We sell toys online under our own brand and want a radio-controlled battle vehicle: a hull on four mecanum wheels, carrying a turret that fires soft foam darts from a belt. It is for children of about eight and up, and for parents who want one toy that drives in every direction and can be aimed from the remote. It should also make sounds, light up and blow water mist from its tail.

Play is indoors and on dry paving. Children will grab the barrel, hold wheels still and turn the turret by hand, and none of this may break a drive. The toy travels by parcel, so damage in the box and early failures come straight back to us as returns. It sells at a middle price, and cost matters at every step.

The maker is a toy moulder with hand assembly lines. Its moulds open straight and may have sliding side cores, but no unscrewing cores. Assembly is by screwdriver and small hand press.

| Need | Target or limit |
|---|---|
| Volume | 60,000 a year |
| Size, turret ahead, belt fitted | at most 360 long, 340 wide, 370 mm high |
| Mass, ready to play | at most 1.7 kg |
| Supply | 3.7 V rechargeable, 30 minutes of play |
| Battery access | only with a tool |
| Driving | forwards, sideways, on the spot; 1 m/s; 15° ramp |
| Darts | foam, 12.7 mm across, 60 mm long, 1 g; at least 20 aboard |
| Firing | full belt within 30 s; at least 12 m/s |
| Impact | at most 2,500 J/m² of contact area |
| Aiming, powered | 80° to each side; 5° down to 20° up |
| Hand on the barrel | no damage up to the force that tips the toy |
| Parcel | 1 m drop in its box |
| Water for mist | at least 10 ml |

**Design reasoning**

**What the brief loads**

I budget 1.3 kg, but a first sum of the pieces comes to nearly 1.5 kg, so I work all loads at 1.5 kg (14.7 N).

- Ramp: 14.7 × sin 15° = 3.8 N at the floor.
- Landing: three times the weight on one wheel, 44 N.
- Hand on the muzzle, barrel ahead: the mouth stands 52 mm ahead of the front axle, and I put the centre of mass about 120 mm behind that axle, so the toy tips at 14.7 × 120/52 = 34 N.

**Carrying four driven wheels**

1. *Each wheel has its motor and gears in its own leg.* With the drives inside the 118 mm hull, each axle would overhang 69 mm from the flank to the wheel's middle. On a 9.2 mm hexagon (section modulus 81 mm³), 44 N × 69 mm gives 37 MPa, close to what damp nylon bears. From the leg the hexagon starts 20.5 mm from the wheel's middle, and the stress is 11 MPa.

2. *A 130 motor drives three spur stages of module 0.5, 54 to 1.* Leaving out the middle stage gives 17 to 1 and only 3.5 N at the floor, short of the ramp. With 54 to 1, each wheel gets 0.84 × 3.7 mN m × 54 × 0.92³ = 0.13 N m, or 10 N for all four. Free speed is 13,000/54 = 240 rpm, which is 1.3 m/s on a 104 mm wheel. Acetal and nylon gears alternate; the two middle ones run on 2 mm steel pins.

3. *Each wheel holds ten rollers at 45° between two plates.* Two wheels are of one hand and two of the other, set so that the upper rollers form an X. The rollers don't quite close the circle, so the wheel dips about 0.3 mm between them. I accept that.

4. *Each leg's root is held by two screws, 18 mm apart.* A 44 N lift at the wheel pulls on the outer one with 44 × 85/18 = 208 N. Its post is therefore tied by a web to a gusseted wall in the lower hull, to keep this pull off the hull's seam.

**Storing and feeding 20 darts or more**

5. *A closed belt of 24 clipped links at 20 mm pitch runs sideways through the turret and over its roof.* A rigid drum of 20 darts would be 127 mm across its pitch circle. Its arc would rise 18 mm between the middle and the sides of an 88 mm turret, through the room for the launcher. The belt runs straight there and bends outside. Fins limit each hinge to between -3° and 27°, which keeps the loop off the roof. The links are PP, so the clips can spring.

**Firing without a hard kick**

6. *Two 26 mm flywheels squeeze the dart to 9.2 mm and throw it.* Air would leak from the open, slit holders. A spring striker giving half its energy to a dart at 12 m/s must store 0.14 J in a 21.7 mm stroke. That peaks at 13 N, or 0.16 N m on a 12 mm sector, and the crank drive is rated for 0.11. At 3.7 V the flywheels' rims would run at 22 m/s, and I'd expect about 15 m/s at the dart. A full cell of 4.2 V would make that 15 × 4.2/3.7 = 17 m/s, too hard a hit from the dart's tip, and even 15 leaves little room. The controller therefore pulses the flywheel motors and limits their mean voltage to about 3.7 × 14/15 = 3.45 V. The exact value is set with test darts, so that they leave at 14 m/s, about midway between the 12 asked for and the 15 × √(2,500/2,290) = 15.7 at which the tip's ring reaches 2,500 J/m².

7. *One motor pushes and feeds.* A part-toothed pinion drives the pusher from 10° to 115° of the crank's turn, and a spring brings it back. A cam steps the belt from 185° to 325° and locks it for the rest. A separate feed motor would need its own timing. A microswitch tells the controller where to stop, and an overdue signal counts as a jam.

**Aiming a turret that children grab**

8. *Pan and tilt each have an N20 gear motor, a 12-tooth pinion on 54 teeth, and a ratchet clutch.* A 10 N push sideways at the mouth is 2.1 N m at the pan axis and 0.46 N m at the pinion. The gear motors stall at 0.12 and 0.17 N m, so the push would overload a rigid drive. The clutch slips at about 18 N × 3.25 mm × 1.5 (45° flanks with friction) = 88 N mm, which is 0.36 N m at the turret.

| Axis | Rated drive | Clutch limit | Speed |
|---|---|---|---|
| Pan | 0.16 N m | 0.36 N m | 40°/s |
| Tilt | 0.24 N m | 0.36 N m | 27°/s |

   The tilt drive can hold the loaded turret, about 0.39 kg, with its centre of mass up to 63 mm from the axis.

9. *A hand goes into stops, not gears.* At the mouth, 34 N presses the yoke's two front stops with 34 × 225/41 = 187 N together. A rib across the yoke's floor ties both trunnions down.

10. *The muzzle ends level with the front wheels, 162 mm ahead of the middle.* In the box, with the barrel level, the wheels share a blow on the front.

**Power, wires and water in one hull**

11. *An 18650 cell of 2,000 mAh lies in a bay that opens downward.* One of 1,500 mAh would cost somewhat less, but at the 3.5 A that everything together draws it would last only 26 minutes. The door hooks in at one edge and has two captive M3 screws in brass inserts, so it needs a tool and its screws can't get lost. An XT30 pair on a slack lead parts by hand for charging.

12. *Leads end in keyed plugs on one 74 × 74 mm board; only the four wheel plugs are alike.* Each wheel's pair runs through its leg root. The turret's four pairs rise through the hollow pan journal, with a service loop below. Resettable fuses are there for stalled wheel, crank and flywheel motors. But a wheel's 0.75 A fuse typically trips only at about 1.5 A, and the motor of a held wheel draws 1.6 A at 3.7 V and less than 1.5 A below about 3.5 V. On a low cell it isn't protected yet: the board must also sense the current and cut it off.

13. *The water stays in a cemented tank in the tail.* A wick feeds a piezo disc behind the nozzle. The wick can't be replaced, so its life with tap water must be tested before release.

**Making**

- Shells, legs, wheel plates and brackets: injection-moulded ABS, mostly with 1.25 mm walls. Hollow bodies are split so that each half releases straight, some with side cores. Edges where mould halves shut on each other lean 3.2°.
- Gears, cams and pusher: moulded acetal or PA6. The index cam's thread is formed between cavity and core, so nothing unscrews.
- Roller tyres: TPE moulded over ABS cores. Belt links: moulded PP, with side cores for bore and tail. Springs: coiled music wire.
- Lenses and nozzle: moulded PC. Filler plug: pressed silicone. Bore tube: sawn PVC.
- Bought: motors, cell, switches, speaker, mist disc, pins and screws. Of the 85 tapping screws, 84 have a 2.6 mm thread.

**Assembly and service**

1. Build the legs, wheels, clutches and launcher case.
2. Lay the tilt sector, tilt drive, flywheels, launcher with five links, and barrel in the left turret shell, then close it.
3. Fit lamps, pan gear and pan drive to the upper hull. Close the yoke round the pan gear's neck and the turret.
4. Join two legs to each fairing. Fit board, speaker, mist unit and legs to the lower hull, plug in, and close the hull.
5. Screw on the wheels, fit cell and door, and clip the belt into a loop.

The belt unclips by hand. Each wheel comes off with one screw.

Lamps, grille, speaker, tank and muzzle are glued and the leads soldered, which goes beyond screwdrivers and hand presses; question to the buyer: can the maker do both?

**Check against the brief**

| Target | Verdict |
|---|---|
| Volume | not shown: 60,000 toys take 2.4 million rollers and 1.44 million links a year; mould cavities and assembly time to be worked out |
| Size | met: 324 × 300 × 334 mm; up to 329 long and 335 high over the tilt range |
| Mass | estimated at nearly 1.5 kg; to be weighed |
| 30 minutes | met by calculation with everything running: 2.0 Ah/3.5 A = 34 minutes; to be tested |
| Battery access | met: two screws |
| Driving | ramp force met for short climbs only, 10 N at peak against 3.8, since the four drives are rated for 3.0 N; how long motors and fuses bear the climb is to be worked out; 1.3 m/s without load, loaded speed, sideways running and turning on the spot to be tested |
| Darts aboard | met: 24 |
| Full belt in 30 s | met by calculation at 3.7 V: 27 s even with the peak load of 0.08 N m all the way round; to be tested on a nearly empty cell |
| 12 m/s | about 14 expected with the limit in point 6; to be tested, down to a nearly empty cell |
| Impact | at 14 m/s, 0.098 J over the full face is 770 J/m², over the tip's flat ring alone 2,290 × (14/15)² = 1,990; without the limit in point 6 the ring would reach 2,290 at 3.7 V and 2,290 × (4.2/3.7)² = 2,950 on a full cell; to be tested on a full cell |
| Aiming | met: 90° to each side, 6° down, 24° up |
| Hand on the barrel | barrel ahead: to be tested at 34 N; missed with the turret turned about 40°, where the mouth stands almost over a front wheel and tipping no longer limits the force; question to the buyer: what force must the barrel bear there? |
| Parcel drop | to be tested |
| Water | met: about 15 ml |
| Cost | not costed |

Weak spots I accept: the belt's window is 66 mm long at the bore, so 72 mm darts don't pass. Pan and tilt have no position sensor, so the user aims by eye. With the turret turned sideways, the barrel reaches 55 mm past the wheels.

design.py (build123d, millimetres) builds the pieces and their assembly, and ends with product, the parts list, where each made piece names the folder of its shop programs. Part 1 of 4:

FILE: design.py
"""RC mecanum battle vehicle with a belt-fed dart turret. The barrel points to -y; +x is the vehicle's left."""

from functools import cache
from math import acos, atan2, cos, degrees, pi, radians, sin, tan

from build123d import *


def polar(radius, angle, about=(0, 0)):
    return about[0] + radius * cos(radians(angle)), about[1] + radius * sin(radians(angle))


def both_sides(*places):
    return [(way * p[0], *p[1:]) for p in places for way in (1, -1)]


# ---------------------------------------------------------------- mouldings, screws and pins
WALL, RIB, ETCH, DRAFT, FINE_DRAFT = 1.25, 1.1, 0.35, 1.0, 0.6  # ETCH: depth of sunk panels and lines
SHUT_OFF = 3.2  # lean of a window's edge, where the halves of the mould shut on each other
CORNER = 0.6  # radius at the foot of the walls, ribs and bosses inside a shell: half a wall
GATE_ROOM = 0.8  # left free in front of a gate mark
SCREW, SCREW_LENGTH, LONG_SCREW_LENGTH = 2.6, 8, 12  # pan-head tapping screws
PILOT, PILOT_DEPTH, CLEAR, LEAD_IN = 2.05, 20, 2.9, 0.3
POST, WELL, WELL_BOSS, WELL_FLOOR, NEST = 4.8, 5.5, 8.0, 2.0, 1.2  # a post nests in the end of the well that is screwed to it
PIN, PIN_RUN, ROLLER_RUN, PIN_BOSS, GEAR_PIN_LENGTH = 2, 2.1, 2.2, 4.2, 22  # ISO 2338 pin, in seats of its own size; bores of a gear and of a roller

# ---------------------------------------------------------------- gears
MODULE, SHIFT, BACKLASH = 0.5, 0.3, 0.1
PINION_TEETH, CLUSTER_TEETH, OUTPUT_TEETH = 10, (12, 38), 54
CLUSTER_PINION, CLUSTER_WHEEL, PINION_WIDTH, LAST_WHEEL = 5, 3, 4.6, 4  # face widths
PINION_AT, CLUSTER_AT = 2.3, -1.9  # from the motor's front
CLUSTER_LENGTH, LAYER = CLUSTER_PINION + CLUSTER_WHEEL, 3.5  # each stage lies one layer further in
MOTOR_CENTRES, CLUSTER_CENTRES, OUTPUT_CENTRES = (MODULE * (a + b) / 2 for a, b in (
    (PINION_TEETH, CLUSTER_TEETH[1]), CLUSTER_TEETH, (CLUSTER_TEETH[0], OUTPUT_TEETH)))
AIM_MODULE, AIM_PINION_TEETH, AIM_TEETH, AIM_WIDTH = 0.8, 12, 54, 4  # pan and tilt
AIM_CENTRES = AIM_MODULE * (AIM_PINION_TEETH + AIM_TEETH) / 2
# A ratchet clutch lets each of the two pinions slip at 70 to 90 N mm, under the stall torque of its gear motor
CLUTCH_Z, AIM_PINION_Z, BRACKET, BRACKET_EARS, BRACKET_SEAT = (3.1, 15), (4.3, 9.6), 2.8, 13, 1.5  # from the gear motor's front
CLUTCH_FLANGE, CLUTCH_SLEEVE, CLUTCH_RIBS, CLUTCH_RIB, CLUTCH_PLAY, CLUTCH_SCREW_LENGTH, WASHER = 8, 5.2, 6, 0.7, 0.1, 5, (3.2, 7, 0.5)
CLUTCH_WIRE, CLUTCH_SPRING_D, CLUTCH_COILS, CLUTCH_FREE, CLUTCH_FITTED = 0.8, 7.2, 2.5, 7.6, CLUTCH_Z[1] - AIM_PINION_Z[1]

# ---------------------------------------------------------------- bought units
MOTOR_D, MOTOR_FLATS, MOTOR_BODY, MOTOR_CAP, MOTOR_TABS, MOTOR_TAB_AT, MOTOR_SHAFT_L = 20.1, 15.1, 25, 5, 3, 6.6, 9  # 130 motor
MOTOR_BOSS, MOTOR_GRIP = 6.1, 4  # its bearing bosses; the length of can that its ribs grip
N20_W, N20_H, N20_GEARS, N20_BACK, N20_SHAFT, N20_FLAT, N20_SHAFT_L, N20_SCREWS, N20_TAB_AT = 12, 10, 9, 27, 3, 2.5, 10, 9, 4
M030_D, M030_FLATS, M030_BODY, M030_TABS, M030_TAB_AT, M030_SHAFT, M030_SHAFT_L = 15.5, 12, 18.6, 2, 5, 1.5, 10  # 030 motor
PACK_D, PACK_LENGTH = 19, 68  # 18650 cell in shrink sleeve with its protection board
SWITCH_SIZE, SWITCH_LEVER, SWITCH_TRAVEL, SWITCH_PINS = (12.7, 6.9, 8), (4, 3, 4), 4, (-4.7, 0, 4.7)
MICRO_SIZE, MICRO_HOLES, MICRO_FOOT, MICRO_PINS, MICRO_SCREW = (12.8, 6.5, 5.8), 6.5, 1.5, 5.08, (2, 10)  # subminiature microswitch
MICRO_LEVER, MICRO_HINGE = 10.8, (-5.4, 5.3)  # from the middle between its holes
MICRO_FREE, MICRO_PRESSED, MICRO_STOP = 12.5, 1.5, 0  # slopes of the lever; it trips at 5
SPEAKER_D, SPEAKER_H, PLUG_PITCH, PLUG_HEIGHT = 28, 5, 2.5, 9  # JST XH plugs
SUPPLY_PITCH, SUPPLY_HEIGHT = 3.96, 16.5  # JST VH plug
XT30, INSERT, BUFFER = (20, 5.2, 10.2), (4, 4), (8, 6.7, 3)  # mated plug pair; M3 insert; rubber buffer

# A faceted body is a convex side outline, anticlockwise in (y, z). A corner (y, z, a, b) bevels the edge that
# starts there: a inward on the flat side, b deep across the body.

# ---------------------------------------------------------------- hull (z from the seam between its halves)
SEAM_Z, BELLY, DECK, HULL_HALF, HULL_LEAN = 84, -29, 43, 59, (2, -12)
FLOOR = BELLY + WALL
HULL_TOP = [(-108, 0), (136, 0, 7, 7), (135, 26, 6, 7), (119, DECK, 7, 11), (-8, DECK, 7, 11), (-48, 38, 7, 11), (-92, 19, 4, 5)]
HULL_BOTTOM = [(-108, 0, 5, 5), (-98, BELLY, 3, 3), (118, BELLY, 6, 7), (136, 0)]
BONNET, BONNET_HALF = [(-104, 7), (10, 19), (10, 42, 3, 3), (-18, 50, 5, 4), (-93, 33, 4, 4), (-104, 12)], 46
BUMPER, BUMPER_HALF = [(-111, 0), (-92, 0), (-92, 13, 2, 2), (-109.5, 13, 2, 2), (-110.9, 4)], 52.5
STRIP, STRIP_HALF, STRIP_PITCH = [(-111.8, 5), (-102, 2), (-102, 14.2), (-109, 14.2), (-111.6, 11.5)], 35, 8
RIDGE, RIDGE_X, RIDGE_GROOVE_Y = [(-90, 27), (-9, 37), (-9, 48, 2, 2), (-23, 54.5, 3, 3), (-81, 42, 2, 2), (-89.5, 33)], (26, 39), -52
HATCH, HATCH_HALF = [(-58, 31), (-15, 39), (-15.5, 50.4, 1, 1), (-20, 51.2, 1, 1), (-57, 42.8, 1, 1)], 15
HATCH_PANEL = [(-8, -54), (8, -54), (12, -36), (10, -23), (-10, -23), (-12, -36)]  # in x and y
HOOD, HOOD_X = [(-104.4, 9), (-84, 9), (-84, 29.5, 3, 3), (-102, 29.5, 1, 1), (-104, 27.5)], (23.5, 37.5)
FIN, FIN_X = [(88, 31), (128, 31), (127.5, 36), (124, 54, 2, 2), (100, 54, 2, 2), (89, 45)], (30, 45)
SPONSON_TOP = [(-30, 0), (30, 0, 2, 2), (29, 33, 2, 2), (23, 39, 3, 4), (-23, 39, 2, 2), (-29, 33, 2, 2)]
SPONSON_BOTTOM, SPONSON_HALF = [(-30, 0, 2, 2), (-25, -12, 2, 2), (25, -12, 2, 2), (30, 0)], 69.5
ARCH = [(-86, 0), (-77, 8), (-44, 22), (-33, 22), (-32.5, 0)]  # on each side, under a raised brow
BROW, BROW_HEIGHT = [(-95, 0), *ARCH, (-29.4, 0), (-28.4, 27), (-46, 27), (-83, 11.5)], 1.8
SIDE_PANEL = [(-80, -1), (-36, -1), (-36, 18), (-43, 18), (-73, 5.5)]
PAN_Y, COLLAR_TOP, COLLAR_R, COLLAR_NOTCHES = 43, 53, 40, (-42, -26, -10, 6)
COLLAR_GROOVE, COLLAR_GROOVE_DEPTH = (22, 26), 0.6  # under the yoke: holds the grease, and the yoke's gate marks run free in it
LAMP_X, LAMP_Y, LAMP_Z, LAMP_W, LAMP_H = 30.5, (-106.5, -99), 23, 8, 8  # Z: centre of the arch; H: its straight part
GRILLE_Y, GRILLE_Z, GRILLE_HALF, GRILLE_PITCH, GRILLE_RIBS = (-98, -82), 23, 20, 9.5, 4
NOSE_SLOTS, NOSE_SLOT_PITCH, NOSE_SLOT_W = 9, 9.5, 3.6
NOSE_SLOT_ENDS = (-103.3, -9.7), (-99.3, -25.3)  # in y and z: its top on the inner face of the nose, its foot on the outer
HULL_SCREWS = both_sides((42, -86, 12), (43, 40, 25), (25, 88, 22))  # x, y, height of the joint
BAY = [(-34.2, -75.2), (34.2, -75.2), (34.2, -63), (40, -63), (40, -43), (-4, -43), (-4, -55.8), (-34.2, -55.8)]  # battery bay
BAY_TOP, PACK_Y, BAY_PLUG, BAY_LEAD = FLOOR + PACK_D + 0.4, -65.5, (20, -49), (1, -47)  # the plug pair stands on the door
DOOR, DOOR_SCREWS, DOOR_RIB, DOOR_SWING = (-45, 45, -78, -36), both_sides((41, -71)), 3.6, 25
DOOR_NOTCH = (12, 1.8)  # for a fingernail, in the belly at the door's front edge; the door's gate mark stands free in it
DOOR_TONGUES, DOOR_TONGUE, TONGUE_SLOT = (-24, 24), (-5, 5, -2, 2.8), (-5.3, 5.3, -5.5, 3.1)  # from the door's rear edge
DOOR_THREAD, DOOR_NECK, DOOR_COLLAR, DOOR_SCREW_LENGTH, INSERT_Z = 3, (2.2, 5), 2.6, 8.5, FLOOR + 3.6  # captive M3 screws
BOARD, BOARD_THICK, BOARD_Y, BOARD_HOLES = (74, 74), 1.6, 1, both_sides((32.5, -32.5), (32.5, 32.5))
BOARD_Z, SWITCH_AT, SPEAKER_AT = FLOOR + SWITCH_SIZE[2], (-12, -30), (0, 56)  # the switch on the board
SUPPLY_AT = (20, -31)  # the battery's socket on the board
SOCKETS = {  # on the board: x, y, direction of the row of pins, pins; only the wheels' plugs are alike
    "front left": (32, -12, 90, 2), "rear right": (-32, 12, 90, 2), "front right": (-32, -12, 90, 2), "rear left": (32, 12, 90, 2),
    "speaker": (32, 23, 90, 3), "mist": (-21.5, 32.5, 0, 4), "deck": (20, 32.5, 0, 5), "turret": (-1.5, 32.5, 0, 8)}

# ---------------------------------------------------------------- mist unit, in the tail on the seam
TANK, TANK_Z, TANK_WALL, TANK_EARS = (-18, 18, 96, 118), (-12, 22), 1.3, both_sides((23.5, 107))
RIM_SQUEEZE, WICK_SQUEEZE, VENT, TANK_GROOVE = 0.6, 0.4, 0.6, 2  # the depth of the groove in which the wall is cemented
TANK_NOTCH = (6, GATE_ROOM)  # the groove widens round the tank's gate mark
FILLER, FILLER_BORE, WICK, WICK_LENGTH = (0, 106), 8, 7, 20
ATOMISER_D, ATOMISER_Y, NOZZLE_END, TAIL_LED_X, TAIL_LED_Y = 19, (124, 127.5), 139, 13.6, 131  # 16 mm disc in its silicone rim

# ---------------------------------------------------------------- wheels (axis z, outer side up)
WHEEL_R, WHEEL_X, WHEEL_Y, WHEEL_HALF = 52, 128, 110, 21.5
ROLLERS, ROLLER_R, ROLLER_END_R, ROLLER_HALF, ROLLER_ANGLE = 10, 9, 6.9, 18.5, 45
TREADS, TREAD_POCKET, TREAD_RING = 10, 2.5, 2  # pockets between ribs, on each side of a middle ring
ROLLER_AT = WHEEL_R - ROLLER_R
CORE_R, CORE_HUB_R, CORE_WALL, CORE_HALF, ROLLER_PIN_LENGTH = 5.9, 2.3, 0.95, 20, 48
PLATE_SPLIT, PLATE_FACE_R, RIM_R, WEB_Z, SPOKES, WHEEL_SCREW_R = 12.5, 39, 31.4, (14, 15.4), 5, 15
RIM_HOLE, RIM_HOLE_AT = 3.8, (RIM_R + 4.6, 0)
# One tooth of a plate: distance out, distance along the rim from its roller's middle, height
TOOTH = [(32, 3, PLATE_SPLIT), (42, 7.5, PLATE_SPLIT), (47, 16, PLATE_SPLIT), (44, 23, PLATE_SPLIT), (31, 29, PLATE_SPLIT), (23, 21, PLATE_SPLIT),
         (46, 16.5, 19), (43.5, 20.5, 18.6), (32, 5, WHEEL_HALF), (38, 8.5, WHEEL_HALF), (41, 16, WHEEL_HALF), (31, 23.5, WHEEL_HALF), (25, 19, WHEEL_HALF)]
SPOKE_WINDOW = [(8, -1.6), (17, -6), (22, -5), (23.5, 0), (22, 5), (17, 6), (8, 1.6)]
SPOKE_CROSS = [(17, -0.8), (20, -0.8), (20, -3), (21.6, -3), (21.6, -1.2), (25.2, -2.4), (25.2, 2.4), (21.6, 1.2), (21.6, 3), (20, 3), (20, 0.8), (17, 0.8)]

# ---------------------------------------------------------------- the front left leg and the fairing (as the hull)
LEG_IN, LEG_SPLIT, LEG_OUT = 70, 87, 104
AXLE = (-WHEEL_Y, WHEEL_R - SEAM_Z)
POD = [(-140, -29, 2, 2), (-119, -63, 2, 2), (-103, -70, 2, 2), (-68, -68, 2, 2), (-46, -44), (-46, -1, 2, 2), (-60, 7, 3, 3), (-88, -1, 3, 3)]
# Under load, the front and the rear leg lean on each other at the top of their arms
ARM = [(-60, -52, 2, 2), (-1.6, -4), (-0.1, 31), (-16, 31, 3, 3), (-72, -1)]
POD_BLOCKS = [([(-124, -28), (-117, -24), (-118, -9, 1, 1), (-125, -13, 1, 1)], 8),  # outline, half width; the first three make an I
              ([(-104, -17), (-97, -13), (-99, 1, 1, 1), (-106, -3, 1, 1)], 8),
              ([(-122, -26), (-100, -14), (-102, -1, 1, 1), (-122, -12)], 4.5),
              ([(-129, -31), (-92, -11), (-94, -1.5, 1, 1), (-131, -21.4, 1, 1)], 10.5),
              ([(-80, -6), (-62, -2), (-64, 14, 1, 1), (-74, 11, 1, 1)], 8),
              ([(-140.5, -35, 1, 1), (-134, -46, 1, 1), (-123, -41), (-129, -30, 1, 1)], 7),
              ([(-132, -46, 1, 1), (-124, -59, 1, 1), (-113, -53), (-121, -40, 1, 1)], 12)]
POD_PANEL = [(-108, -62), (-82, -60), (-57, -26), (-55, -11), (-63, 0), (-84, -6)]  # raised on the outer face
POD_FRAME = [(-122, -36), (-109, -56), (-92, -54), (-92, -38), (-80, -27), (-62, -29), (-60, -9), (-86, -11)]  # sunk in the inner face
POD_TREADS, COVER_R, COVER_LUGS = (14, 22, 30, 38), 16.5, 8  # lines across the top, from its front end; the motor's cover
LEG_PIN_2 = polar(OUTPUT_CENTRES, -35, AXLE)  # gear train
LEG_PIN_1 = polar(CLUSTER_CENTRES, -25, LEG_PIN_2)
LEG_MOTOR = polar(MOTOR_CENTRES, 0, LEG_PIN_1)
LEG_MOTOR_X, MOTOR_COVER_X, LEG_PIN_X = 92.5, 61.5, 81
LEG_CLUSTER_X = [LEG_MOTOR_X + CLUSTER_AT - LAYER * k for k in range(2)]  # inner end of each cluster gear
OUTPUT_X, JOURNAL, AXLE_CORE, HEXAGON, HEXAGON_X = LEG_CLUSTER_X[1] + 0.5, 11, 7, 9.2, (107.5, 117.5)  # output gear and its shaft
BUSH_D, BUSH_LENGTH, BUSH_FLANGE, BUSH_BOSS, BUSH_X = 13.2, 8, (15, 1), 15.6, (OUTPUT_X - 0.2, OUTPUT_X + 10.4)  # X: the two thrust faces
AXLE_RUN = 0.3  # play of the nylon journal in its pressed bushes
LEG_SCREWS, ROOT_SCREW = [(-129, -31), (-99, -62), (-48, -33)], (-13, 21)
ROOT_RIB_X = 80
ROOT_Y, ROOT_HEIGHT, ROOT_END, ROOT_HOLE, ROOT_FLOOR = (-22, -4), 12, 38, (43, -13), (1.5, 3.32)  # channel that keys the leg into the hull
ROOT_TIE, ROOT_TIE_FLOOR = (61, ROOT_HOLE[1]), 3.51  # a second screw holds the root down where the wheel lifts it
ROOT_SCREWS = [(ROOT_HOLE, ROOT_FLOOR[1]), (ROOT_TIE, ROOT_TIE_FLOOR)]
ROOT_KEY, ROOT_GUSSETS = 1.4, (-19, -7, 7, 19)  # the hull's wall that keys into both roots of a side, and the gussets that tie it to the flank
THIGH = [(-47, -25), (-31, -35), (6, -17), (6, 37, 7, 7), (-16, 37, 7, 7), (-53, 15)]
SHIELD = [(-12, -21, 6, 7), (12, -21, 7, 7), (29, 9, 7, 7), (19, 39, 8, 10), (-19, 39, 7, 7), (-29, 9, 7, 7)]
SHIELD_CAP = [(-26, 25), (26, 25), (27, 35, 2, 2), (20, 42, 5, 9), (-20, 42, 2, 2), (-27, 35)]
THIGH_OUT, SHIELD_OUT, SHIELD_CAP_OUT, THIGH_EDGE = 107, 117, 105.6, 11.6

# ---------------------------------------------------------------- yoke (from the middle of the collar's top)
YOKE_TILT, YOKE_FLOOR, YOKE_HALF, YOKE_WELL, CAP_R, CAP_HEIGHT = (20, 31), 0.1, 35, 25, 19.5, 6.5
YOKE_BASE = [(-36, YOKE_FLOOR), (35, YOKE_FLOOR, 4, 4), (37, 6, 5, 5), (37, 15), (-39, 15, 5, 5), (-39, 6, 5, 5)]
YOKE_CHEEK = [(-34, 6), (36, 6, 2, 2), (36, 31), (12, 47, 2, 2), (-34, 15)]
YOKE_OPENING = (-35.8, 45, 8, 56)  # between the cheeks, in y and z
YOKE_OPENING_R, LIP_PAD, LIP_PAD_X = 2, (-39, -33, 12, 14), 14  # the front lip is rounded, and doubled from below (in y and z), where it runs into each cheek
YOKE_PANEL, YOKE_SCREWS = [(-26, 13), (-6, 13), (-4, 29)], [(-28, 5.2), (26, 5.2)]
PAN_JOURNAL, PAN_BORE, PAN_FLATS, PAN_GEAR_Z, TRUNNION, TRUNNION_KEY = 30, 23.6, 27, -18.5, 14, 7
PAN_MOTOR_Z = PAN_GEAR_Z - AIM_PINION_Z[0] - 1
NECK_PLATE = 2.3  # the yoke's floor where it keys into the pan gear
YOKE_RIB_Y, CHEEK_RIB_X = (16, 17.5), YOKE_WELL + 0.5  # a rib behind the neck ties the trunnions to the floor; the inner edge of the cheeks' ribs
YOKE_RIB = [(0, 1), (0, 11.5), (23, 11.8), (CHEEK_RIB_X, 14.3), (CHEEK_RIB_X, 24), (YOKE_HALF, 24), (YOKE_HALF, 1)]  # in x and z
PAN_LUG, TILT_STOPS, TILT_STOP_X = 6, [(-22, -20.2, 12.8), (34.4, 36.2, 9.3)], 18  # stops: from y, to y, top
STOP_WEB_Y = (TILT_STOPS[0][0] + 0.35, TILT_STOPS[0][1] - 0.35)  # carries the front stop up to the cheek's roof
PAN_RANGE, TILT_RANGE = (-90, 90), (-6, 24)

# ---------------------------------------------------------------- turret (y from the pan axis, z from the bore)
BORE_HEIGHT = 72
TILT = (YOKE_TILT[0], YOKE_TILT[1] - BORE_HEIGHT)
TURRET = [  # outline, half width
    ([(-38, -20, 6, 6), (56, -20, 5, 5), (64, -6, 4, 4), (64, 36, 6, 8), (56, 52, 13, 9), (-30, 50, 8, 9), (-38, 38)], 38),  # body
    ([(-43, -17, 3, 3), (53, -17, 3, 3), (53, 24, 3, 3), (-43, 24, 3, 3)], 44),  # window panel
    ([(-75, -20, 14, 14), (-60, -33, 12, 12), (-32, -40), (-10, -22), (-10, 40, 8, 10), (-34, 47, 9, 10), (-44, 45, 14, 16), (-75, 21, 15, 14)], 36),  # mask
    ([(-65, -12, 2, 2), (-30, -15), (-30, 21, 3, 3), (-65, 18, 14, 9)], 39),  # cheek plates
    ([(-48, -34), (-34, -53, 2, 2), (4, -59, 2, 2), (30, -58, 2, 2), (64, -49, 3, 3), (88, -28, 3, 3), (88, 0), (-48, 0)], 24.5),  # belly
    ([(36, -30, 3, 3), (88, -30, 3, 3), (98.5, -14, 3, 3), (98.5, 40, 3, 3), (90, 49, 3, 3), (36, 50)], 33),  # tail, its back
    ([(-47, 38), (30, 38), (30, 58, 1, 1), (22, 68, 1, 1), (-33, 64, 1, 1), (-47, 44)], 10),  # crest
    ([(20, 38), (74, 44), (86, 62, 1, 1), (64, 64, 1, 1), (20, 59)], 8),  # rear fin
    ([(-81, 12), (-46, 12), (-46, 36, 1, 1), (-68, 33, 1, 1), (-81, 17)], 9),  # sight
    ([(-92, -14), (-81, -34, 1, 1), (-44, -45), (-44, -14)], 10),  # chin
    ([(-77, -11, 2, 2), (-50, -11), (-50, 14, 2, 2), (-77, 12, 2, 2)], 27),  # mantlet blocks
    ([(-76, -4, 1, 1), (-46, -4), (-46, 7, 1, 1), (-76, 6, 4, 5)], 36.5),  # mantlet bars
    ([(-24, 30), (38, 30, 2, 2), (32, 53.5, 13.5, 8.5), (-22, 52.5, 3, 3)], 39.5)]  # roof plates
TAIL_PANEL = [(52, -44), (62, -45), (78, -32), (56, -33)]
CHIN_SLOT, CHIN_PITCH = [(-69.5, -31), (-67.5, -36), (-65, -37), (-67, -32)], (6.5, -2)
CREST_PANEL, FIN_PANEL = [(-12, 59.5), (12, 61), (12, 65.5), (-12, 64)], [(38, 54.5), (58, 55.5), (60, 61.5), (38, 59.5)]
ROOF_PANEL = [(-14, 42.5), (28, 42.5), (22, 50), (-9, 50)]
STUDS, STUD_D, STUD_HALF = [((y, -15), (y - 3, -24)) for y in (-33, -21)], 6.5, 39  # under the window panel
MANTLET_R, MANTLET_Y, MANTLET_RECESS = 21.5, (-87, -68), 37.8  # the recess takes the barrel's root
TURRET_SCREWS = [(-24, 57), (68, 56), (-75, -29), (-65, 26), (-28, -46), (58, -40), (14, -13.2)]
BARREL_NECK, BARREL_R, BARREL_COLLAR_R, BARREL_ROOT_R, BARREL_STEPS, BARREL_KEY = 16.4, 15.3, 17.6, 18, (-102, -141, -156), 3
BAND_Y, BAND_PITCH, BAND_W, BAND_HALF = -122, 8.5, 6, 8.5
BARREL_PAD_R, BARREL_PAD_END, BARREL_PAD_HALF = 16.7, -124, 8.5  # above and below
MUZZLE_Y, CROWN_Y, CROWN_R, MUZZLE_RIBS, SPIGOT_R = (-196, -156), -175, 22.5, 12, 16.2
MOUTH_Y, RING_R, MOUTH_R = -205, 16.5, 10.5
BORE_TUBE, BORE_TUBE_WALL, BORE_TUBE_Y = 16, 1, (-193, -58)
TILT_MOTOR_ANGLE, TILT_MOTOR_X, SECTOR_X, SECTOR_SHOULDER, SECTOR_END, SECTOR_FIRST = 165, 5.2, 10.5, 21.5, YOKE_HALF - WELL_FLOOR, 130
TILT_MOTOR = polar(AIM_CENTRES, TILT_MOTOR_ANGLE, TILT)

# ---------------------------------------------------------------- belt (as the turret)
LINKS, LINK_PITCH, DART, DART_Y = 24, 20, 12.7, (-24, 36)
LINK_R, LINK_BORE, LINK_COLLAR_R, LINK_COLLAR, LINK_Y = 7.55, 12.3, 8.7, 2.5, (-15, 27.5)  # the bore at the dart's tail
LINK_TAB, LINK_LIP, LUG_Y, LUG_DEPTH = DART_Y[1] + 1.2, 4.7, 3, 13  # a lip on the tab sets the dart's depth; the lug is off the middle, so the belt fits one way
LINK_SLITS, LINK_SLIT, LINK_TEE = (11, 21), 2.6, (5, 17, 7, 1.4)  # the T in its top: from, to, length of the bar, width
LINK_MID, HINGE_PIN, HINGE_EAR, HINGE_PITCH = 6, 2.8, 1.6, 8.5
HINGE_JAW, HINGE_GRIP, HINGE_CATCH = 0.8, 0.1, 0.4  # the pin springs the clips' jaws open by the grip, which only takes the rattle out
# Fins stop each hinge just past straight and at its full bend, so that the loop stays clear of the roof as it runs; its lower bends are rounder for it
HINGE_RANGE, STOP_Y, STOP_FIN, STOP_REACH = (-3, 27), (LINK_MID - 11.3, LINK_MID + 11.3), 1.6, 5.5
LINK_TURNS = [0, 0, 9, 26, 26, 26, 25, 19, 13, 11, 10, 11, 12, 11, 11, 11, 15, 20, 26, 26, 26, 26, 0, 0]  # degrees at each hinge
WINDOW_Y, WINDOW_FLARE, WINDOW_BEAD = (DART_Y[0] - 3, DART_Y[1] + 3), 2, (1.2, 0.6)  # roof and ends open out from the bore to each mouth

# ---------------------------------------------------------------- launcher (as the turret)
# One turn of the crank pushes a dart between the flywheels (10 to 115 degrees), lets the pusher spring back, and steps the belt on
# by one link (185 to 325). For the rest of the turn the index cam's rim stands between two pins and locks the belt.
CASE_FRONT, CASE_NOSE, CASE_STEP, CASE_TOP = WINDOW_Y[1] + 0.3, 31, 11.5, 44.8
CASE = [(CASE_NOSE, CASE_STEP), (CASE_FRONT, CASE_STEP), (CASE_FRONT, -13), (43, -20), (90, -20), (95.6, -13), (95.6, 38.5), (88, CASE_TOP), (CASE_NOSE, CASE_TOP)]
CASE_X, CASE_WALL, CASE_SCREWS, CASE_PEGS = (-21.1, 31.2), 1.3, [(38, 37.6), (86, 37), (50, -13), (66, -13)], [(38, 17), (54, -6), (47, 30)]
PUSHER_D, PUSHER_WEB, CROSSHEAD_Y, CROSSHEAD_HALF, SPRING_Y, BUFFER_AT = 7.2, 1.6, (71.6, 74.6), 5.8, CASE_FRONT + CASE_WALL, (-4.5, 4.5)
SPRING_SEAT = 1.1  # depth of the counterbore that centres the spring
CROSSHEAD_FOOT, CROSSHEAD_BEVEL = -4.8, (2, 3.5)  # its lower edge, whose back is bevelled to clear the motor
GUIDE_PLAY = 0.3  # of the pusher and the sprocket in their split bores
SPRING_WIRE, SPRING_D, SPRING_COILS, SPRING_FREE, SPRING_FITTED = 0.5, 8.5, 12, 36, CROSSHEAD_Y[0] - SPRING_Y
POCKETS, STAR_R, STAR_Y, STAR_W, SPROCKET_JOURNAL, SPROCKET_KEY = 6, 23, (-10.8, 20.3), 3, 7, 5.6
SPROCKET_Z, SPROCKET_BEARINGS = POCKETS * LINK_PITCH / (2 * pi), ((-14.1, -12.5), (CASE_NOSE - 2, CASE_NOSE + CASE_WALL + 0.1))
INDEX_R, INDEX_PIN, INDEX_Y, INDEX_PIN_END = 10, 3, (41.2, 43.2), 46.8  # the index wheel on the sprocket's end
CRANK, CRANK_PIN, CRANK_PIN_X, CRANK_KEY, CRANK_FLAT, KEY_PLAY = (55.5, SPROCKET_Z + INDEX_R), 3, (-20, 30), 7, 2.6, 0.04
CAM_R, CAM_HUB, CAM_WALL, CAM_START, CAM_SWEEP, CAM_FOOT, CAM_HALF = 11.7, 10, 2, -10, 160, -8.3, (INDEX_R - INDEX_PIN) / 2 - 0.07
RACK_MODULE, RACK_TEETH, SECTOR_TEETH, SECTOR_ANGLE, RACK_X, RACK_Z, RACK_FIRST, RACK_END = 1, 4, 24, -51, (-17, -12.2), 13.6, 60.4, 76
CAM_RATE, KEY_MIDDLE = CAM_SWEEP / (CAM_HALF - CAM_FOOT), (RACK_X[1] + CAM_HALF) / 2  # degrees a mm; where the keys of crank and sector meet in the cam
GUN_PIN_3 = polar(OUTPUT_CENTRES, -20, CRANK)
GUN_PIN_2 = polar(CLUSTER_CENTRES, -40, GUN_PIN_3)
GUN_PINS = [polar(CLUSTER_CENTRES, -79, GUN_PIN_2), GUN_PIN_2, GUN_PIN_3]
GUN_MOTOR, GUN_MOTOR_X, GUN_PIN_END = polar(MOTOR_CENTRES, -90, GUN_PINS[0]), 20.6, 30.2
GUN_CLUSTER_X = [GUN_MOTOR_X + CLUSTER_AT - LAYER * k for k in range(3)]
CRANK_X, CRANK_END, LOBE_HUB_R, LOBE_R, MICRO_X = GUN_CLUSTER_X[2] + 0.5, 24, 4, 6.1, 18.7  # the lobe presses the cycle switch where the crank is to stop
MICRO_PIVOT = polar(1.3 - MICRO_LEVER, MICRO_PRESSED, polar(LOBE_R + 0.15, MICRO_PRESSED - 90, CRANK))
MICRO_AT = (MICRO_PIVOT[0] - MICRO_HINGE[0], MICRO_PIVOT[1] - MICRO_HINGE[1])
FLYWHEEL_Y, FLYWHEEL_R, FLYWHEEL_W, FLYWHEEL_RIM, NIP = -42, 13, 8, 1.6, 9.2  # the nip squeezes a dart by 28 %
FLYWHEELS = [(FLYWHEEL_Y, way * (FLYWHEEL_R + NIP / 2)) for way in (1, -1)]
CAGE_X, CAGE_DEPTH, CAGE_SCREWS = (7, 8.6), 11, [(FLYWHEEL_Y + 4, way * 33.5) for way in (1, -1)]


# ================================================================ shapes that many pieces share
def point(axis, station, u, v):
    """A point at a station along an axis; u and v are the two other coordinates, in the order x, y, z."""
    return Vector({"x": (station, u, v), "y": (u, station, v), "z": (u, v, station)}[axis])


def oblong(u0, u1, v0, v1, about=(0, 0)):
    return [(about[0] + u, about[1] + v) for u, v in ((u0, v0), (u1, v0), (u1, v1), (u0, v1))]


def centred(width, height, about=(0, 0)):
    return oblong(-width / 2, width / 2, -height / 2, height / 2, about)


def notched(size, notch):
    """An oblong with a shallow bay in the middle of its front side. notch: the bay's width and reach."""
    (width, reach), front, corners = notch, size[2], oblong(*size)
    return [corners[0], (-width / 2, front), (reach - width / 2, front - reach), (width / 2 - reach, front - reach), (width / 2, front), *corners[1:]]


def hexagon(flats, about=(0, 0)):
    return [polar(flats / 2 / cos(pi / 6), 60 * k, about) for k in range(6)]


def stripe(start, end, width):
    """The outline of a rib or line between two points."""
    angle = degrees(atan2(end[1] - start[1], end[0] - start[0]))
    return [polar(width / 2, angle + turn, at) for at, turn in ((start, -90), (end, -90), (end, 90), (start, 90))]


def fan(radius, start, end):
    """The outline of a sector that reaches at least to that radius."""
    return [(0, 0), *(polar(1.3 * radius, start + (end - start) * k / 4) for k in range(5))]


def grown(outline, by):
    """A polygon with every side moved outward."""
    turn = 1 if sum(a[0] * b[1] - a[1] * b[0] for a, b in zip(outline, outline[1:] + outline[:1])) > 0 else -1
    corners = []
    for a, b, c in zip(outline[-1:] + outline[:-1], outline, outline[1:] + outline[:1]):
        m, n = Vector(b[1] - a[1], a[0] - b[0]).normalized(), Vector(c[1] - b[1], b[0] - c[0]).normalized()
        out = (m + n) * (turn * by / (1 + m.dot(n)))
        corners.append((b[0] + out.X, b[1] + out.Y))
    return corners


def gain(length, draft=FINE_DRAFT):
    return abs(length) * tan(radians(draft))


def lofted(axis, *sections):
    """Flat faces through (station, outline) sections whose sides are parallel."""
    rings = [[point(axis, station, *p) for p in outline] for station, outline in sections]
    sides = [(near[k - 1], near[k], far[k], far[k - 1]) for near, far in zip(rings, rings[1:]) for k in range(len(near))]
    return Solid(Shell([Face(Wire.make_polygon(corners)) for corners in (rings[0], rings[-1], *sides)])).fix()


def tapered(axis, outline, small, big, draft=FINE_DRAFT):
    """A drafted extrusion: the outline lies at station small and grows toward station big."""
    return lofted(axis, (small, outline), (big, grown(outline, gain(big - small, draft))))


def straight(axis, outline, start, end):
    return tapered(axis, outline, start, end, 0)


def peg(axis, centre, d, small, big, draft=FINE_DRAFT):
    """A boss or cored hole: d across at station small, growing toward station big."""
    plane, length = Plane(point(axis, small, *centre), z_dir=point(axis, big - small, 0, 0)), abs(big - small)
    return Solid.make_cone(d / 2, d / 2 + gain(length, draft), length, plane) if draft else Solid.make_cylinder(d / 2, length, plane)


def rod(axis, centre, d, start, end):
    return peg(axis, centre, d, start, end, 0)


def turned(axis, profile, centre=(0, 0)):
    """A body of revolution from (station, radius) corners."""
    section = Face(Wire.make_polygon([point(axis, s, centre[0], centre[1] + r) for s, r in profile]))
    return Solid.revolve(section, 360, Axis(point(axis, 0, *centre), point(axis, 1, 0, 0)))


def beyond(axis, station, way):
    """All that lies past a plane."""
    return straight(axis, centred(700, 700), station, station + way * 300)


def around(count, *bodies, axis=Axis.Z, start=0):
    return [body.rotate(axis, start + 360 * k / count) for k in range(count) for body in bodies]


def opposite(*bodies):
    """The bodies, and their images on the vehicle's other side."""
    return [*bodies, *(body.mirror(Plane.YZ) for body in bodies)]


def joined(*bodies):
    return bodies[0].fuse(*bodies[1:]).clean() if bodies[1:] else bodies[0]


def faceted(outline, x0, x1, inset=0.0, split_x=None, lean=0.0):
    """A faceted body from x0 to x1. With split_x its rim is drafted away from that plane. lean tips its flat
    sides in as they rise (as they fall, if negative). inset gives the room inside a wall."""
    planes, slope = [], tan(radians(lean))
    for x, way in ((x0, -1), (x1, 1)):
        planes.append((Vector(x, 0, 0), Vector(way, 0, slope)))
        for a, b in zip(outline, outline[1:] + outline[:1]):
            out = Vector(0, b[1] - a[1], a[0] - b[0]).normalized()
            planes.append((Vector(split_x or 0, *a[:2]), out + Vector(0 if split_x is None else way * gain(1, DRAFT), 0, 0)))
            if len(a) > 2:
                p, q = (Vector(x - way * (c[1] * slope + a[3]), *c[:2]) for c in (a, b))
                inner = Vector(0, *a[:2]) - out * a[2]
                normal = (q - p).cross(inner + Vector(x - way * inner.Z * slope, 0, 0) - p)
                planes.append((p, normal if normal.dot(out) > 0 else -normal))
    block = Solid.make_box(600, 600, 600, Plane((-300, -300, -300)))
    for at, normal in planes:
        on_seam = split_x is None and at.Z == 0 and abs(normal.normalized().Z) > 0.999  # the hull is open at its seam
        block = block.split(Plane(at - normal.normalized() * (0 if on_seam else inset), z_dir=normal), Keep.BOTTOM)
    return block


def feet(body, axis, *floors):
    """The inside corners in which walls, ribs and bosses stand on the floors at those stations; not those of low steps or of pilot holes."""
    along, sides, corners = point(axis, 1, 0, 0), {}, ShapeList()
    for face in body.faces():
        for edge in face.edges():
            sides.setdefault(edge, []).append((face, edge))
    for (a, edge), (b, _) in (pair for pair in sides.values() if len(pair) == 2):
        if any(all(abs((edge @ t).dot(along) - floor) < 0.001 for t in (0, 0.3, 0.7)) for floor in floors):
            hollow = a.normal_at(edge @ 0.5).cross(b.normal_at(edge @ 0.5)).dot(edge % 0.5) < -0.7
            tall = max(face.bounding_box().size.dot(along) for face in (a, b)) > 2
            if hollow and tall and not (edge.is_closed and edge.length < pi * PILOT):
                corners.append(edge)
    return corners


def round_feet(body, axis, *floors):
    """The feet of the round bosses and drums that stand free."""
    return feet(body, axis, *floors).filter_by(lambda edge: edge.is_closed)


def socket(axis, centre, d, mouth, floor, draft=FINE_DRAFT):
    """A cored hole with a lead-in: d across at its floor, growing toward its mouth."""
    r, way = d / 2 + gain(mouth - floor, draft), 1 if floor > mouth else -1
    return turned(axis, [(floor, 0), (floor, d / 2), (mouth + way * LEAD_IN, r), (mouth, r + LEAD_IN), (mouth - way * 0.1, r + LEAD_IN), (mouth - way * 0.1, 0)], centre)


def post(axis, centre, tip, root, *webs):
    """A screw post with its pilot hole."""
    way, depth = (1 if root > tip else -1), min(abs(root - tip), PILOT_DEPTH)
    return joined(peg(axis, centre, POST, tip, root), *webs) - socket(axis, centre, PILOT - 2 * gain(depth), tip, tip + way * depth)


def well_boss(axis, centre, joint, root):
    """The boss round a screw well; a post meets it at the station joint."""
    return peg(axis, centre, WELL_BOSS, joint - (NEST if root > joint else -NEST), root)


def well_hole(axis, centre, joint, mouth):
    way, floor = (1, joint + WELL_FLOOR) if mouth > joint else (-1, joint - WELL_FLOOR)
    nest = [(joint - way * 2, 0), (joint - way * 2, POST / 2 + 0.25), (joint, POST / 2 + 0.1), (joint, CLEAR / 2)]
    return turned(axis, [*nest, (floor, CLEAR / 2), (floor, WELL / 2), (mouth, WELL / 2 + gain(mouth - floor)), (mouth, 0)], centre)


def pin_boss(centre, tip, root, seat_end):
    """A boss for a gear's pin, along x; the seat has no draft, so that it holds the pin all along."""
    return peg("x", centre, PIN_BOSS, tip, root) - socket("x", centre, PIN, tip, seat_end, 0)


def motor_cradle(centre, tip, root):
    """Four ribs that keep a 130 motor upright until the leg is closed; its flats face y, and the front rib runs into the first gear's boss."""
    y, z = MOTOR_FLATS / 2 + 0.1 + gain(root - tip), MOTOR_D / 2 + 0.1 + gain(root - tip)
    return [tapered("x", outline, tip, root) for outline in (
        oblong(y, y + RIB, -4, 4, centre), oblong(1.6 - MOTOR_CENTRES, -y, -RIB / 2, RIB / 2, centre),
        *(oblong(-2.5, 2.5, way * z, way * (z + WALL), centre) for way in (1, -1)))]


def motor_grips(place, length):
    """Four stepped ribs, without play or draft, that grip the front of a 130 motor's can and bear on its face.
    place: the motor's front, with the first gear on the side of +y. length: from there to their root."""
    def rib(seat):
        tip = -MOTOR_GRIP - 1
        profile = [(seat, 0), (seat, -MOTOR_GRIP), (seat + 0.7, tip), (seat + 3, tip), (seat + 3 + gain(length - tip), length), (seat - 1.5 - gain(length), length), (seat - 1.5, 0)]
        return straight("y", profile, -2, 2).intersect(tapered("z", oblong(0, 20, -WALL / 2, WALL / 2), tip, length)).solid()
    on_flat, on_round = rib(MOTOR_FLATS / 2).rotate(Axis.Z, -90), rib(MOTOR_D / 2)
    return [*(on_flat.moved(place * Pos(x, 0)) for x in (4.5, -4.5)), *(on_round.moved(place * Rot(0, 0, angle)) for angle in (25, 155))]


def motor_socket(centre, front, root):
    """Pilots the rear boss of a 130 motor that lies along x, and takes up its end play."""
    mouth = front - MOTOR_BODY - 0.05
    return peg("x", centre, MOTOR_BOSS + 2 * WALL, mouth, root) - socket("x", centre, MOTOR_BOSS + 0.04 - 2 * gain(mouth - root), mouth, root)


def axial(axis, station, centre=(0, 0), way=1, phase=0):
    """Lays a piece's z along an axis; its x points to the angle phase in the two other coordinates."""
    return Plane(point(axis, station, *centre), point(axis, 0, *polar(1, phase)), point(axis, way, 0, 0)).location


def gear_face(module, teeth, shift, only=None):
    """Involute teeth of 20 degrees, the first on +x. only: so many teeth, the rest of the rim at the root."""
    pitch, pressure = module * teeth / 2, radians(20)
    base, root, tip = pitch * cos(pressure), pitch + module * (shift - 1.25), pitch + module * (shift + 1)
    involute = lambda angle: tan(angle) - angle
    half = lambda r: degrees((pi / 2 + 2 * shift * tan(pressure) - BACKLASH) / teeth + involute(pressure) - involute(acos(min(base / r, 1))))
    low, count, edges = max(base, root), only or teeth, []
    for k in range(count):
        middle, following = 360 * k / teeth, 360 * (k + 1) / teeth if k + 1 < count else 360
        for way in (-1, 1):
            edges.append(Edge.make_three_point_arc(*(polar(r, middle + way * half(r)) for r in (low, (low + tip) / 2, tip))))
            if root < base:
                edges.append(Edge.make_line(*(polar(r, middle + way * half(base)) for r in (root, base))))
        edges.append(Edge.make_line(polar(tip, middle - half(tip)), polar(tip, middle + half(tip))))
        edges.append(Edge.make_three_point_arc(*(polar(root, a) for a in (middle + half(low), (middle + following) / 2, following - half(low)))))
    face = Face(Wire(edges))
    return face if face.normal_at().Z > 0 else -face


def meshed(phase, teeth, mate_teeth, toward):
    """Where a gear's first tooth points, if its mate's points to phase and it lies toward that angle from the mate."""
    return toward + 180 + (toward - phase) * mate_teeth / teeth + 180 / teeth


# ================================================================ outer bodies; with inset, the rooms in them
@cache
def upper_hull_body(inset=0.0):
    across = [(HULL_TOP, HULL_HALF), (BONNET, BONNET_HALF), (BUMPER, BUMPER_HALF), (HATCH, HATCH_HALF), (SPONSON_TOP, SPONSON_HALF)]
    sides = [faceted(outline, x0 - gain(outline[-1][1], DRAFT), x1 + gain(outline[-1][1], DRAFT), inset, lean=DRAFT)
             for outline, (x0, x1) in ((RIDGE, RIDGE_X), (HOOD, HOOD_X), (FIN, FIN_X))]
    r, top = COLLAR_R - inset, COLLAR_TOP - inset
    collar = turned("z", [(DECK - 8, 0), (DECK - 8, r + 3.3), (top - 6.5, r + 3), (top - 4, r + 0.3), (top - 1.2, r), (top, r - 1.2), (top, 0)], (0, PAN_Y))
    return joined(*(faceted(outline, -half, half, inset, lean=HULL_LEAN[0]) for outline, half in across), *opposite(*sides), collar)


@cache
def lower_hull_body(inset=0.0):
    return joined(*(faceted(outline, -half, half, inset, lean=HULL_LEAN[1]) for outline, half in (
        (HULL_BOTTOM, HULL_HALF), (SPONSON_BOTTOM, SPONSON_HALF), ([(-111, 0, 2, 2), (-106, -4), (-92, -4), (-91, 0)], BUMPER_HALF))))


@cache
def leg_body(inset=0.0):
    blocks = [faceted(outline, LEG_SPLIT - half, LEG_SPLIT + half, inset, LEG_SPLIT) for outline, half in POD_BLOCKS]
    x, r = MOTOR_COVER_X + inset, COVER_R - inset
    cover = turned("x", [(x, 0), (x, r - 1.5), (x + 1.5, r - 0.3), (LEG_IN + 4, r), (LEG_IN + 4, 0)], LEG_MOTOR)
    return joined(*(faceted(outline, LEG_IN, LEG_OUT, inset, LEG_SPLIT) for outline in (POD, ARM)), *blocks, cover)


@cache
def fairing_body(inset=0.0):
    thigh = faceted(THIGH, 0, THIGH_OUT, inset, LEG_IN).split(Plane.XZ, Keep.TOP)
    body = joined(thigh, thigh.mirror(Plane.XZ), faceted(SHIELD, 0, SHIELD_OUT, inset, LEG_IN), faceted(SHIELD_CAP, 0, SHIELD_CAP_OUT, inset, LEG_IN))
    return body.split(Plane.YZ.offset(LEG_IN), Keep.TOP)


@cache
def yoke_body(inset=0.0):
    ear = peg("x", YOKE_TILT, 2 * (CAP_R - 0.6 - inset), YOKE_HALF - inset, 0, DRAFT)
    return joined(*(faceted(outline, -YOKE_HALF, YOKE_HALF, inset, 0) for outline in (YOKE_BASE, YOKE_CHEEK)), *opposite(ear))


@cache
def turret_body(inset=0.0):
    r, (front, back) = MANTLET_R - inset, MANTLET_Y
    mantlet = turned("y", [(front + inset, 0), (front + inset, r - 1.3 + inset / 2), (front + inset + 1.3, r), (back, r + 0.3), (back, 0)])
    studs = [joined(peg("x", end, STUD_D - 2 * inset, STUD_HALF - inset, STUD_HALF - 6, 5), tapered("x", stripe(start, end, STUD_D - 2 * inset - 0.1), STUD_HALF - inset, STUD_HALF - 6, 5))
             for start, end in STUDS]
    return joined(*(faceted(outline, -half, half, inset, 0) for outline, half in TURRET), mantlet, *opposite(*studs))


@cache
def plate_body(inset=0.0):
    tooth = ConvexPolyhedron(TOOTH, mode=Mode.PRIVATE).solid()
    for face in tooth.faces() if inset else []:
        if face.normal_at().Z > -0.9:
            tooth = tooth.split(Plane(face).offset(-inset), Keep.BOTTOM)
    dish = turned("z", [(PLATE_SPLIT, 0), (PLATE_SPLIT, PLATE_FACE_R + 1.5 - inset), (WHEEL_HALF - inset, PLATE_FACE_R - inset), (WHEEL_HALF - inset, 0)])
    return joined(dish, *around(ROLLERS, tooth))


# ================================================================ hull
def hull_side(outline, low, high):
    """A patch on the upper hull's left side, from low to high off its surface."""
    layer = faceted(centred(400, 200), 0, HULL_HALF + high, lean=HULL_LEAN[0]) - faceted(centred(400, 200), 0, HULL_HALF + low, lean=HULL_LEAN[0])
    return straight("x", outline, HULL_HALF - 8, HULL_HALF + 8).intersect(layer).solid()


def lamp_arch(play, front, back):
    """The outline of a lamp lens about the centre of its arch, along y."""
    half = LAMP_W / 2 + play
    return joined(peg("y", (0, 0), 2 * half, back, front), tapered("y", oblong(-half + 0.01, half - 0.01, -LAMP_H - play, -0.2), back, front))


def lamp_holes():
    return [lamp_arch(0.05, LAMP_Y[0] - 2, LAMP_Y[1]).moved(Pos(x, 0, LAMP_Z)) for x in (LAMP_X, -LAMP_X)]


def grille_pocket(by=0.0):
    return tapered("z", grown(oblong(-GRILLE_HALF, GRILLE_HALF, GRILLE_Y[0] - 3, GRILLE_Y[1]), by), GRILLE_Z - by, COLLAR_TOP + 5, DRAFT)


def nozzle_outline(play, start, end):
    return [rod("y", (x, 0), d + 2 * play, start, end) for x, d in ((0, ATOMISER_D + 3.8), *both_sides((TAIL_LED_X, 6.2)))]

def root_notches():
    return [tapered("z", oblong(sx * (HULL_HALF - 4), sx * (SPONSON_HALF + 2), sy * (ROOT_Y[0] - 0.4), sy * (ROOT_Y[1] + 0.4)), ROOT_HEIGHT + 0.1, -1)
            for sx in (1, -1) for sy in (1, -1)]


def collar_groove(wall=0.0):
    (inner, outer), floor, top = COLLAR_GROOVE, COLLAR_TOP - COLLAR_GROOVE_DEPTH, COLLAR_TOP + 1
    return turned("z", grown([(floor, inner), (floor, outer), (top, outer + top - floor), (top, inner - top + floor)], wall), (0, PAN_Y))


def make_upper_hull():
    sleeve_end, pan = COLLAR_TOP + PAN_GEAR_Z + AIM_WIDTH + 0.2, (0, PAN_Y)
    face = PAN_LUG / 2 + 0.3  # the pan stop, with a buttress behind it
    corners = [(PAN_JOURNAL / 2 + 1, face), (20.2, face), (20.2, face + 8), (18.8, face + 8), (18.8, face + WALL), (PAN_JOURNAL / 2 + 1, face + WALL)]
    stop = tapered("z", corners, sleeve_end + 0.4, COLLAR_TOP - 0.5).moved(Pos(*pan))
    with BuildPart() as room:
        add(upper_hull_body(WALL))
        add([grille_pocket(WALL), collar_groove(WALL), peg("z", pan, PAN_JOURNAL + 4, sleeve_end, COLLAR_TOP)], mode=Mode.SUBTRACT)
        add([post("z", (x, y), joint, COLLAR_TOP) for x, y, joint in HULL_SCREWS], mode=Mode.SUBTRACT)
        add([post("z", (x, PAN_Y + AIM_CENTRES), COLLAR_TOP + PAN_MOTOR_Z + BRACKET, COLLAR_TOP) for x in (BRACKET_EARS, -BRACKET_EARS)], mode=Mode.SUBTRACT)
    with BuildPart() as strip:  # the ribbed strip on the bumper
        add(faceted(STRIP, -STRIP_HALF, STRIP_HALF, lean=DRAFT) - beyond("y", LAMP_Y[0] - 0.2, 1) + straight("x", [(-111.8, 5), (-110, 4.5), (-110, 0), (-111, 0), (-111.9, 0)], -STRIP_HALF, STRIP_HALF))
    notch = turned("z", [(DECK + 0.6, COLLAR_R + 2.7), (COLLAR_TOP - 6.5, COLLAR_R + 2.6), (COLLAR_TOP - 4.2, COLLAR_R + 0.6), (COLLAR_TOP, COLLAR_R + 6), (DECK + 0.6, COLLAR_R + 6)])
    notch = notch.intersect(tapered("z", oblong(COLLAR_R - 2, COLLAR_R + 8, -1, 1), DECK, COLLAR_TOP, DRAFT)).solid()
    skin = upper_hull_body() - upper_hull_body().moved(Pos(0, 0, -ETCH))
    groove, hatch = (skin.intersect(straight("z", outline, DECK - 2, 60)).solid() for outline in (oblong(RIDGE_X[0] + 1.5, RIDGE_X[1] - 1.5, -0.7, 0.7, (0, RIDGE_GROOVE_Y)), HATCH_PANEL))
    with BuildPart() as hull:
        add([upper_hull_body(), strip.part, *opposite(hull_side(BROW, -0.5, BROW_HEIGHT))])
        add(room.part, mode=Mode.SUBTRACT)
        fillet(round_feet(hull.part, "z", DECK - WALL, COLLAR_TOP - WALL) + feet(hull.part, "z", BUMPER[2][1] - WALL, GRILLE_Z - WALL), CORNER)
        add(opposite(stop))
        add([grille_pocket(), collar_groove(), hatch, *lamp_holes(), *opposite(hull_side(SIDE_PANEL, -ETCH, 1), groove)], mode=Mode.SUBTRACT)
        add(opposite(*(notch.rotate(Axis.Z, angle).moved(Pos(*pan)) for angle in COLLAR_NOTCHES)), mode=Mode.SUBTRACT)
        add([straight("x", [(-113, 5), (-111.2, 5), (-111, 11.3), (-108.8, 13.6), (-106, 13.6), (-106, 16), (-113, 16)], x - 0.5, x + 0.5)
             for x in (STRIP_PITCH * (k - 2.5) for k in range(6))], mode=Mode.SUBTRACT)
        add([peg("z", pan, PAN_JOURNAL + 0.3, COLLAR_TOP + 1, sleeve_end - 1), rod("z", FILLER, FILLER_BORE + 3.6, DECK - 4, DECK + 2)], mode=Mode.SUBTRACT)
        add([*root_notches(), *nozzle_outline(0.2, TAIL_LED_Y, NOZZLE_END)], mode=Mode.SUBTRACT)
    return hull.part


def nose_slots(*ways):
    """Slots with square ends, which open out from a waist that crosses the wall. ways: 1 for their outer halves, -1 for the inner."""
    top, foot = (Vector(0, *end) for end in NOSE_SLOT_ENDS)
    waist = Plane((top + foot) / 2, (1, 0, 0), (foot - top).cross(Vector(1, 0, 0))).location
    return [joined(*(tapered("z", centred(NOSE_SLOT_W, (foot - top).length, (x, 0)), 0, way * 1.5 * WALL, SHUT_OFF) for way in ways)).moved(waist)
            for x in (NOSE_SLOT_PITCH * (k - (NOSE_SLOTS - 1) / 2) for k in range(NOSE_SLOTS))]


def battery_bay():
    return [tapered("z", BAY, BAY_TOP, BELLY), straight("z", grown(notched(DOOR, DOOR_NOTCH), 0.2), BELLY - 1, FLOOR)]


def root_keys():
    """A wall through the two inner root posts of a side, which keys into both legs' roots, with gussets to the hull's flank and a web to each outer post."""
    x, y = ROOT_HOLE
    wall = tapered("z", centred(ROOT_KEY, -2 * ROOT_Y[0], (x, 0)), ROOT_FLOOR[0], FLOOR - 0.5)
    slope = straight("y", [(x, -0.5), (x + 3, -0.5), (HULL_HALF - 2, -14), (HULL_HALF - 2, FLOOR - 0.5), (x, FLOOR - 0.5)], ROOT_Y[0], -ROOT_Y[0])
    gussets = [tapered("z", oblong(x - 1, HULL_HALF, at - 0.45, at + 0.45), 0, BELLY).intersect(slope).solid() for at in ROOT_GUSSETS]
    posts = [peg("z", (x, at), POST, ROOT_FLOOR[0], FLOOR - 0.5) for at in (y, -y)]
    ties = [post("z", (ROOT_TIE[0], at), ROOT_FLOOR[0], SPONSON_BOTTOM[1][1] + WALL, tapered("z", oblong(x, ROOT_TIE[0], at - 0.45, at + 0.45), -0.5, BELLY)) for at in (y, -y)]
    return joined(wall, *gussets, *posts, *ties).cut(*(socket("z", (x, at), PILOT - 2 * gain(PILOT_DEPTH), ROOT_FLOOR[0], ROOT_FLOOR[0] - PILOT_DEPTH) for at in (y, -y)))


def make_lower_hull():
    switch, tank_seat, insert_end = (SWITCH_AT[0], BOARD_Y + SWITCH_AT[1]), TANK_Z[0] - TANK_WALL, INSERT_Z + INSERT[1]
    with BuildPart() as room:
        add([lower_hull_body(WALL), beyond("z", 0, 1)])
        add([tapered("z", grown(BAY, WALL), BAY_TOP + WALL, BELLY), tapered("z", grown(notched(DOOR, DOOR_NOTCH), WALL), FLOOR + WALL, BELLY)], mode=Mode.SUBTRACT)
        add([straight("z", oblong(*TONGUE_SLOT, (x, DOOR[3])), FLOOR, FLOOR + 2 * WALL) for x in DOOR_TONGUES])
    with BuildPart() as hull:
        add(lower_hull_body())
        add(room.part, mode=Mode.SUBTRACT)
        add([well_boss("z", (x, y), joint, FLOOR - 0.5) for x, y, joint in HULL_SCREWS])
        add([post("z", (x, BOARD_Y + y), BOARD_Z, FLOOR) for x, y in BOARD_HOLES])
        add(opposite(root_keys().intersect(joined(lower_hull_body(WALL / 2), beyond("z", 0, 1))).solid()))
        add([post("z", at, tank_seat, FLOOR) for at in TANK_EARS])
        add([peg("z", at, INSERT[0] + 4, insert_end + 1 + WALL, FLOOR) for at in DOOR_SCREWS])
        add(turned("z", [(FLOOR, 12), (FLOOR + 1, 12), (FLOOR + 1, SPEAKER_D / 2 + 0.1), (FLOOR + 3, SPEAKER_D / 2 + 0.2),
                         (FLOOR + 3, SPEAKER_D / 2 + 1.4), (FLOOR, SPEAKER_D / 2 + 1.5)], SPEAKER_AT))  # the speaker's seat
        add([*(well_hole("z", (x, y), joint, BELLY - 1) for x, y, joint in HULL_SCREWS), *nose_slots(1, -1), *battery_bay()], mode=Mode.SUBTRACT)
        add([turned("z", [(FLOOR, 0), (FLOOR, INSERT[0] / 2 + 0.35), (INSERT_Z - 0.3, INSERT[0] / 2 + 0.3), (INSERT_Z, INSERT[0] / 2), (insert_end, INSERT[0] / 2),
                          (insert_end, 1.6), (insert_end + 1, 1.6), (insert_end + 1, 0)], at) for at in DOOR_SCREWS], mode=Mode.SUBTRACT)  # seats of the inserts
        add([straight("z", centred(SWITCH_LEVER[0] + SWITCH_TRAVEL + 1, SWITCH_LEVER[1] + 1, switch), BELLY - 1, FLOOR + 1),
             straight("z", centred(6, 3.6, BAY_LEAD), BAY_TOP - 1, BAY_TOP + 3),  # the board's lead comes down into the bay here
             *nozzle_outline(0.2, ATOMISER_Y[0], NOZZLE_END)], mode=Mode.SUBTRACT)
        with Locations((*SPEAKER_AT, FLOOR)), HexLocations(2.2, 5, 5):  # sound holes
            Cylinder(1.4, 2 * WALL, mode=Mode.SUBTRACT)
        fillet(feet(hull.part, "z", FLOOR, BAY_TOP, SPONSON_BOTTOM[1][1] + WALL), CORNER)
    return hull.part


def make_battery_door():
    """Two tongues hook over the belly's wall at the back, and two captive screws hold the front."""
    top, plug = WALL + DOOR_RIB, XT30[1] / 2 + 0.15
    gusset = [(plug, WALL), (plug + 2.8, WALL), (plug + 2.5, top), (plug + 1.4, top)]
    with BuildPart() as door:
        with BuildSketch():
            Polygon(*oblong(*DOOR), align=None)
            with Locations(*DOOR_SCREWS):  # each screw is turned through its collar once, and then hangs in it by its neck
                Circle(DOOR_COLLAR / 2, mode=Mode.SUBTRACT)
        extrude(amount=WALL)
        add([straight("z", oblong(*DOOR_TONGUE, (x, DOOR[3])), WALL, 2 * WALL + 0.3) for x in DOOR_TONGUES])
        add([tapered("z", centred(PACK_LENGTH - 2, RIB, (0, PACK_Y + way * 8.6)), top, WALL) for way in (1, -1)])  # ribs beside the cell
        add([straight("x", [(BAY_PLUG[1] + way * y, z) for y, z in gusset], x - RIB / 2, x + RIB / 2).intersect(tapered("z", centred(RIB - 0.1, 20, (x, BAY_PLUG[1])), top, WALL)).solid()
             for way in (1, -1) for x in (BAY_PLUG[0] - 6, BAY_PLUG[0] + 6)])  # these guide the plug pair into its place
        with Locations((0, (DOOR[2] + DOOR[3]) / 2, 0)), GridLocations(3, 0, 7, 1):  # finger grooves
            Box(1.2, 14, 2 * ETCH, mode=Mode.SUBTRACT)
    return door.part


def make_lamp_lens():
    front, back = LAMP_Y
    with BuildPart() as lens:
        add(lamp_arch(0, front, back))
        add(peg("y", (0, 0), 3, front + 1.6, back), mode=Mode.SUBTRACT)  # takes a 3 mm LED
        add(tapered("y", oblong(-2.4, 2.4, 1.6 - LAMP_H, -3), front + 1.6, back), mode=Mode.SUBTRACT)
    return lens.part
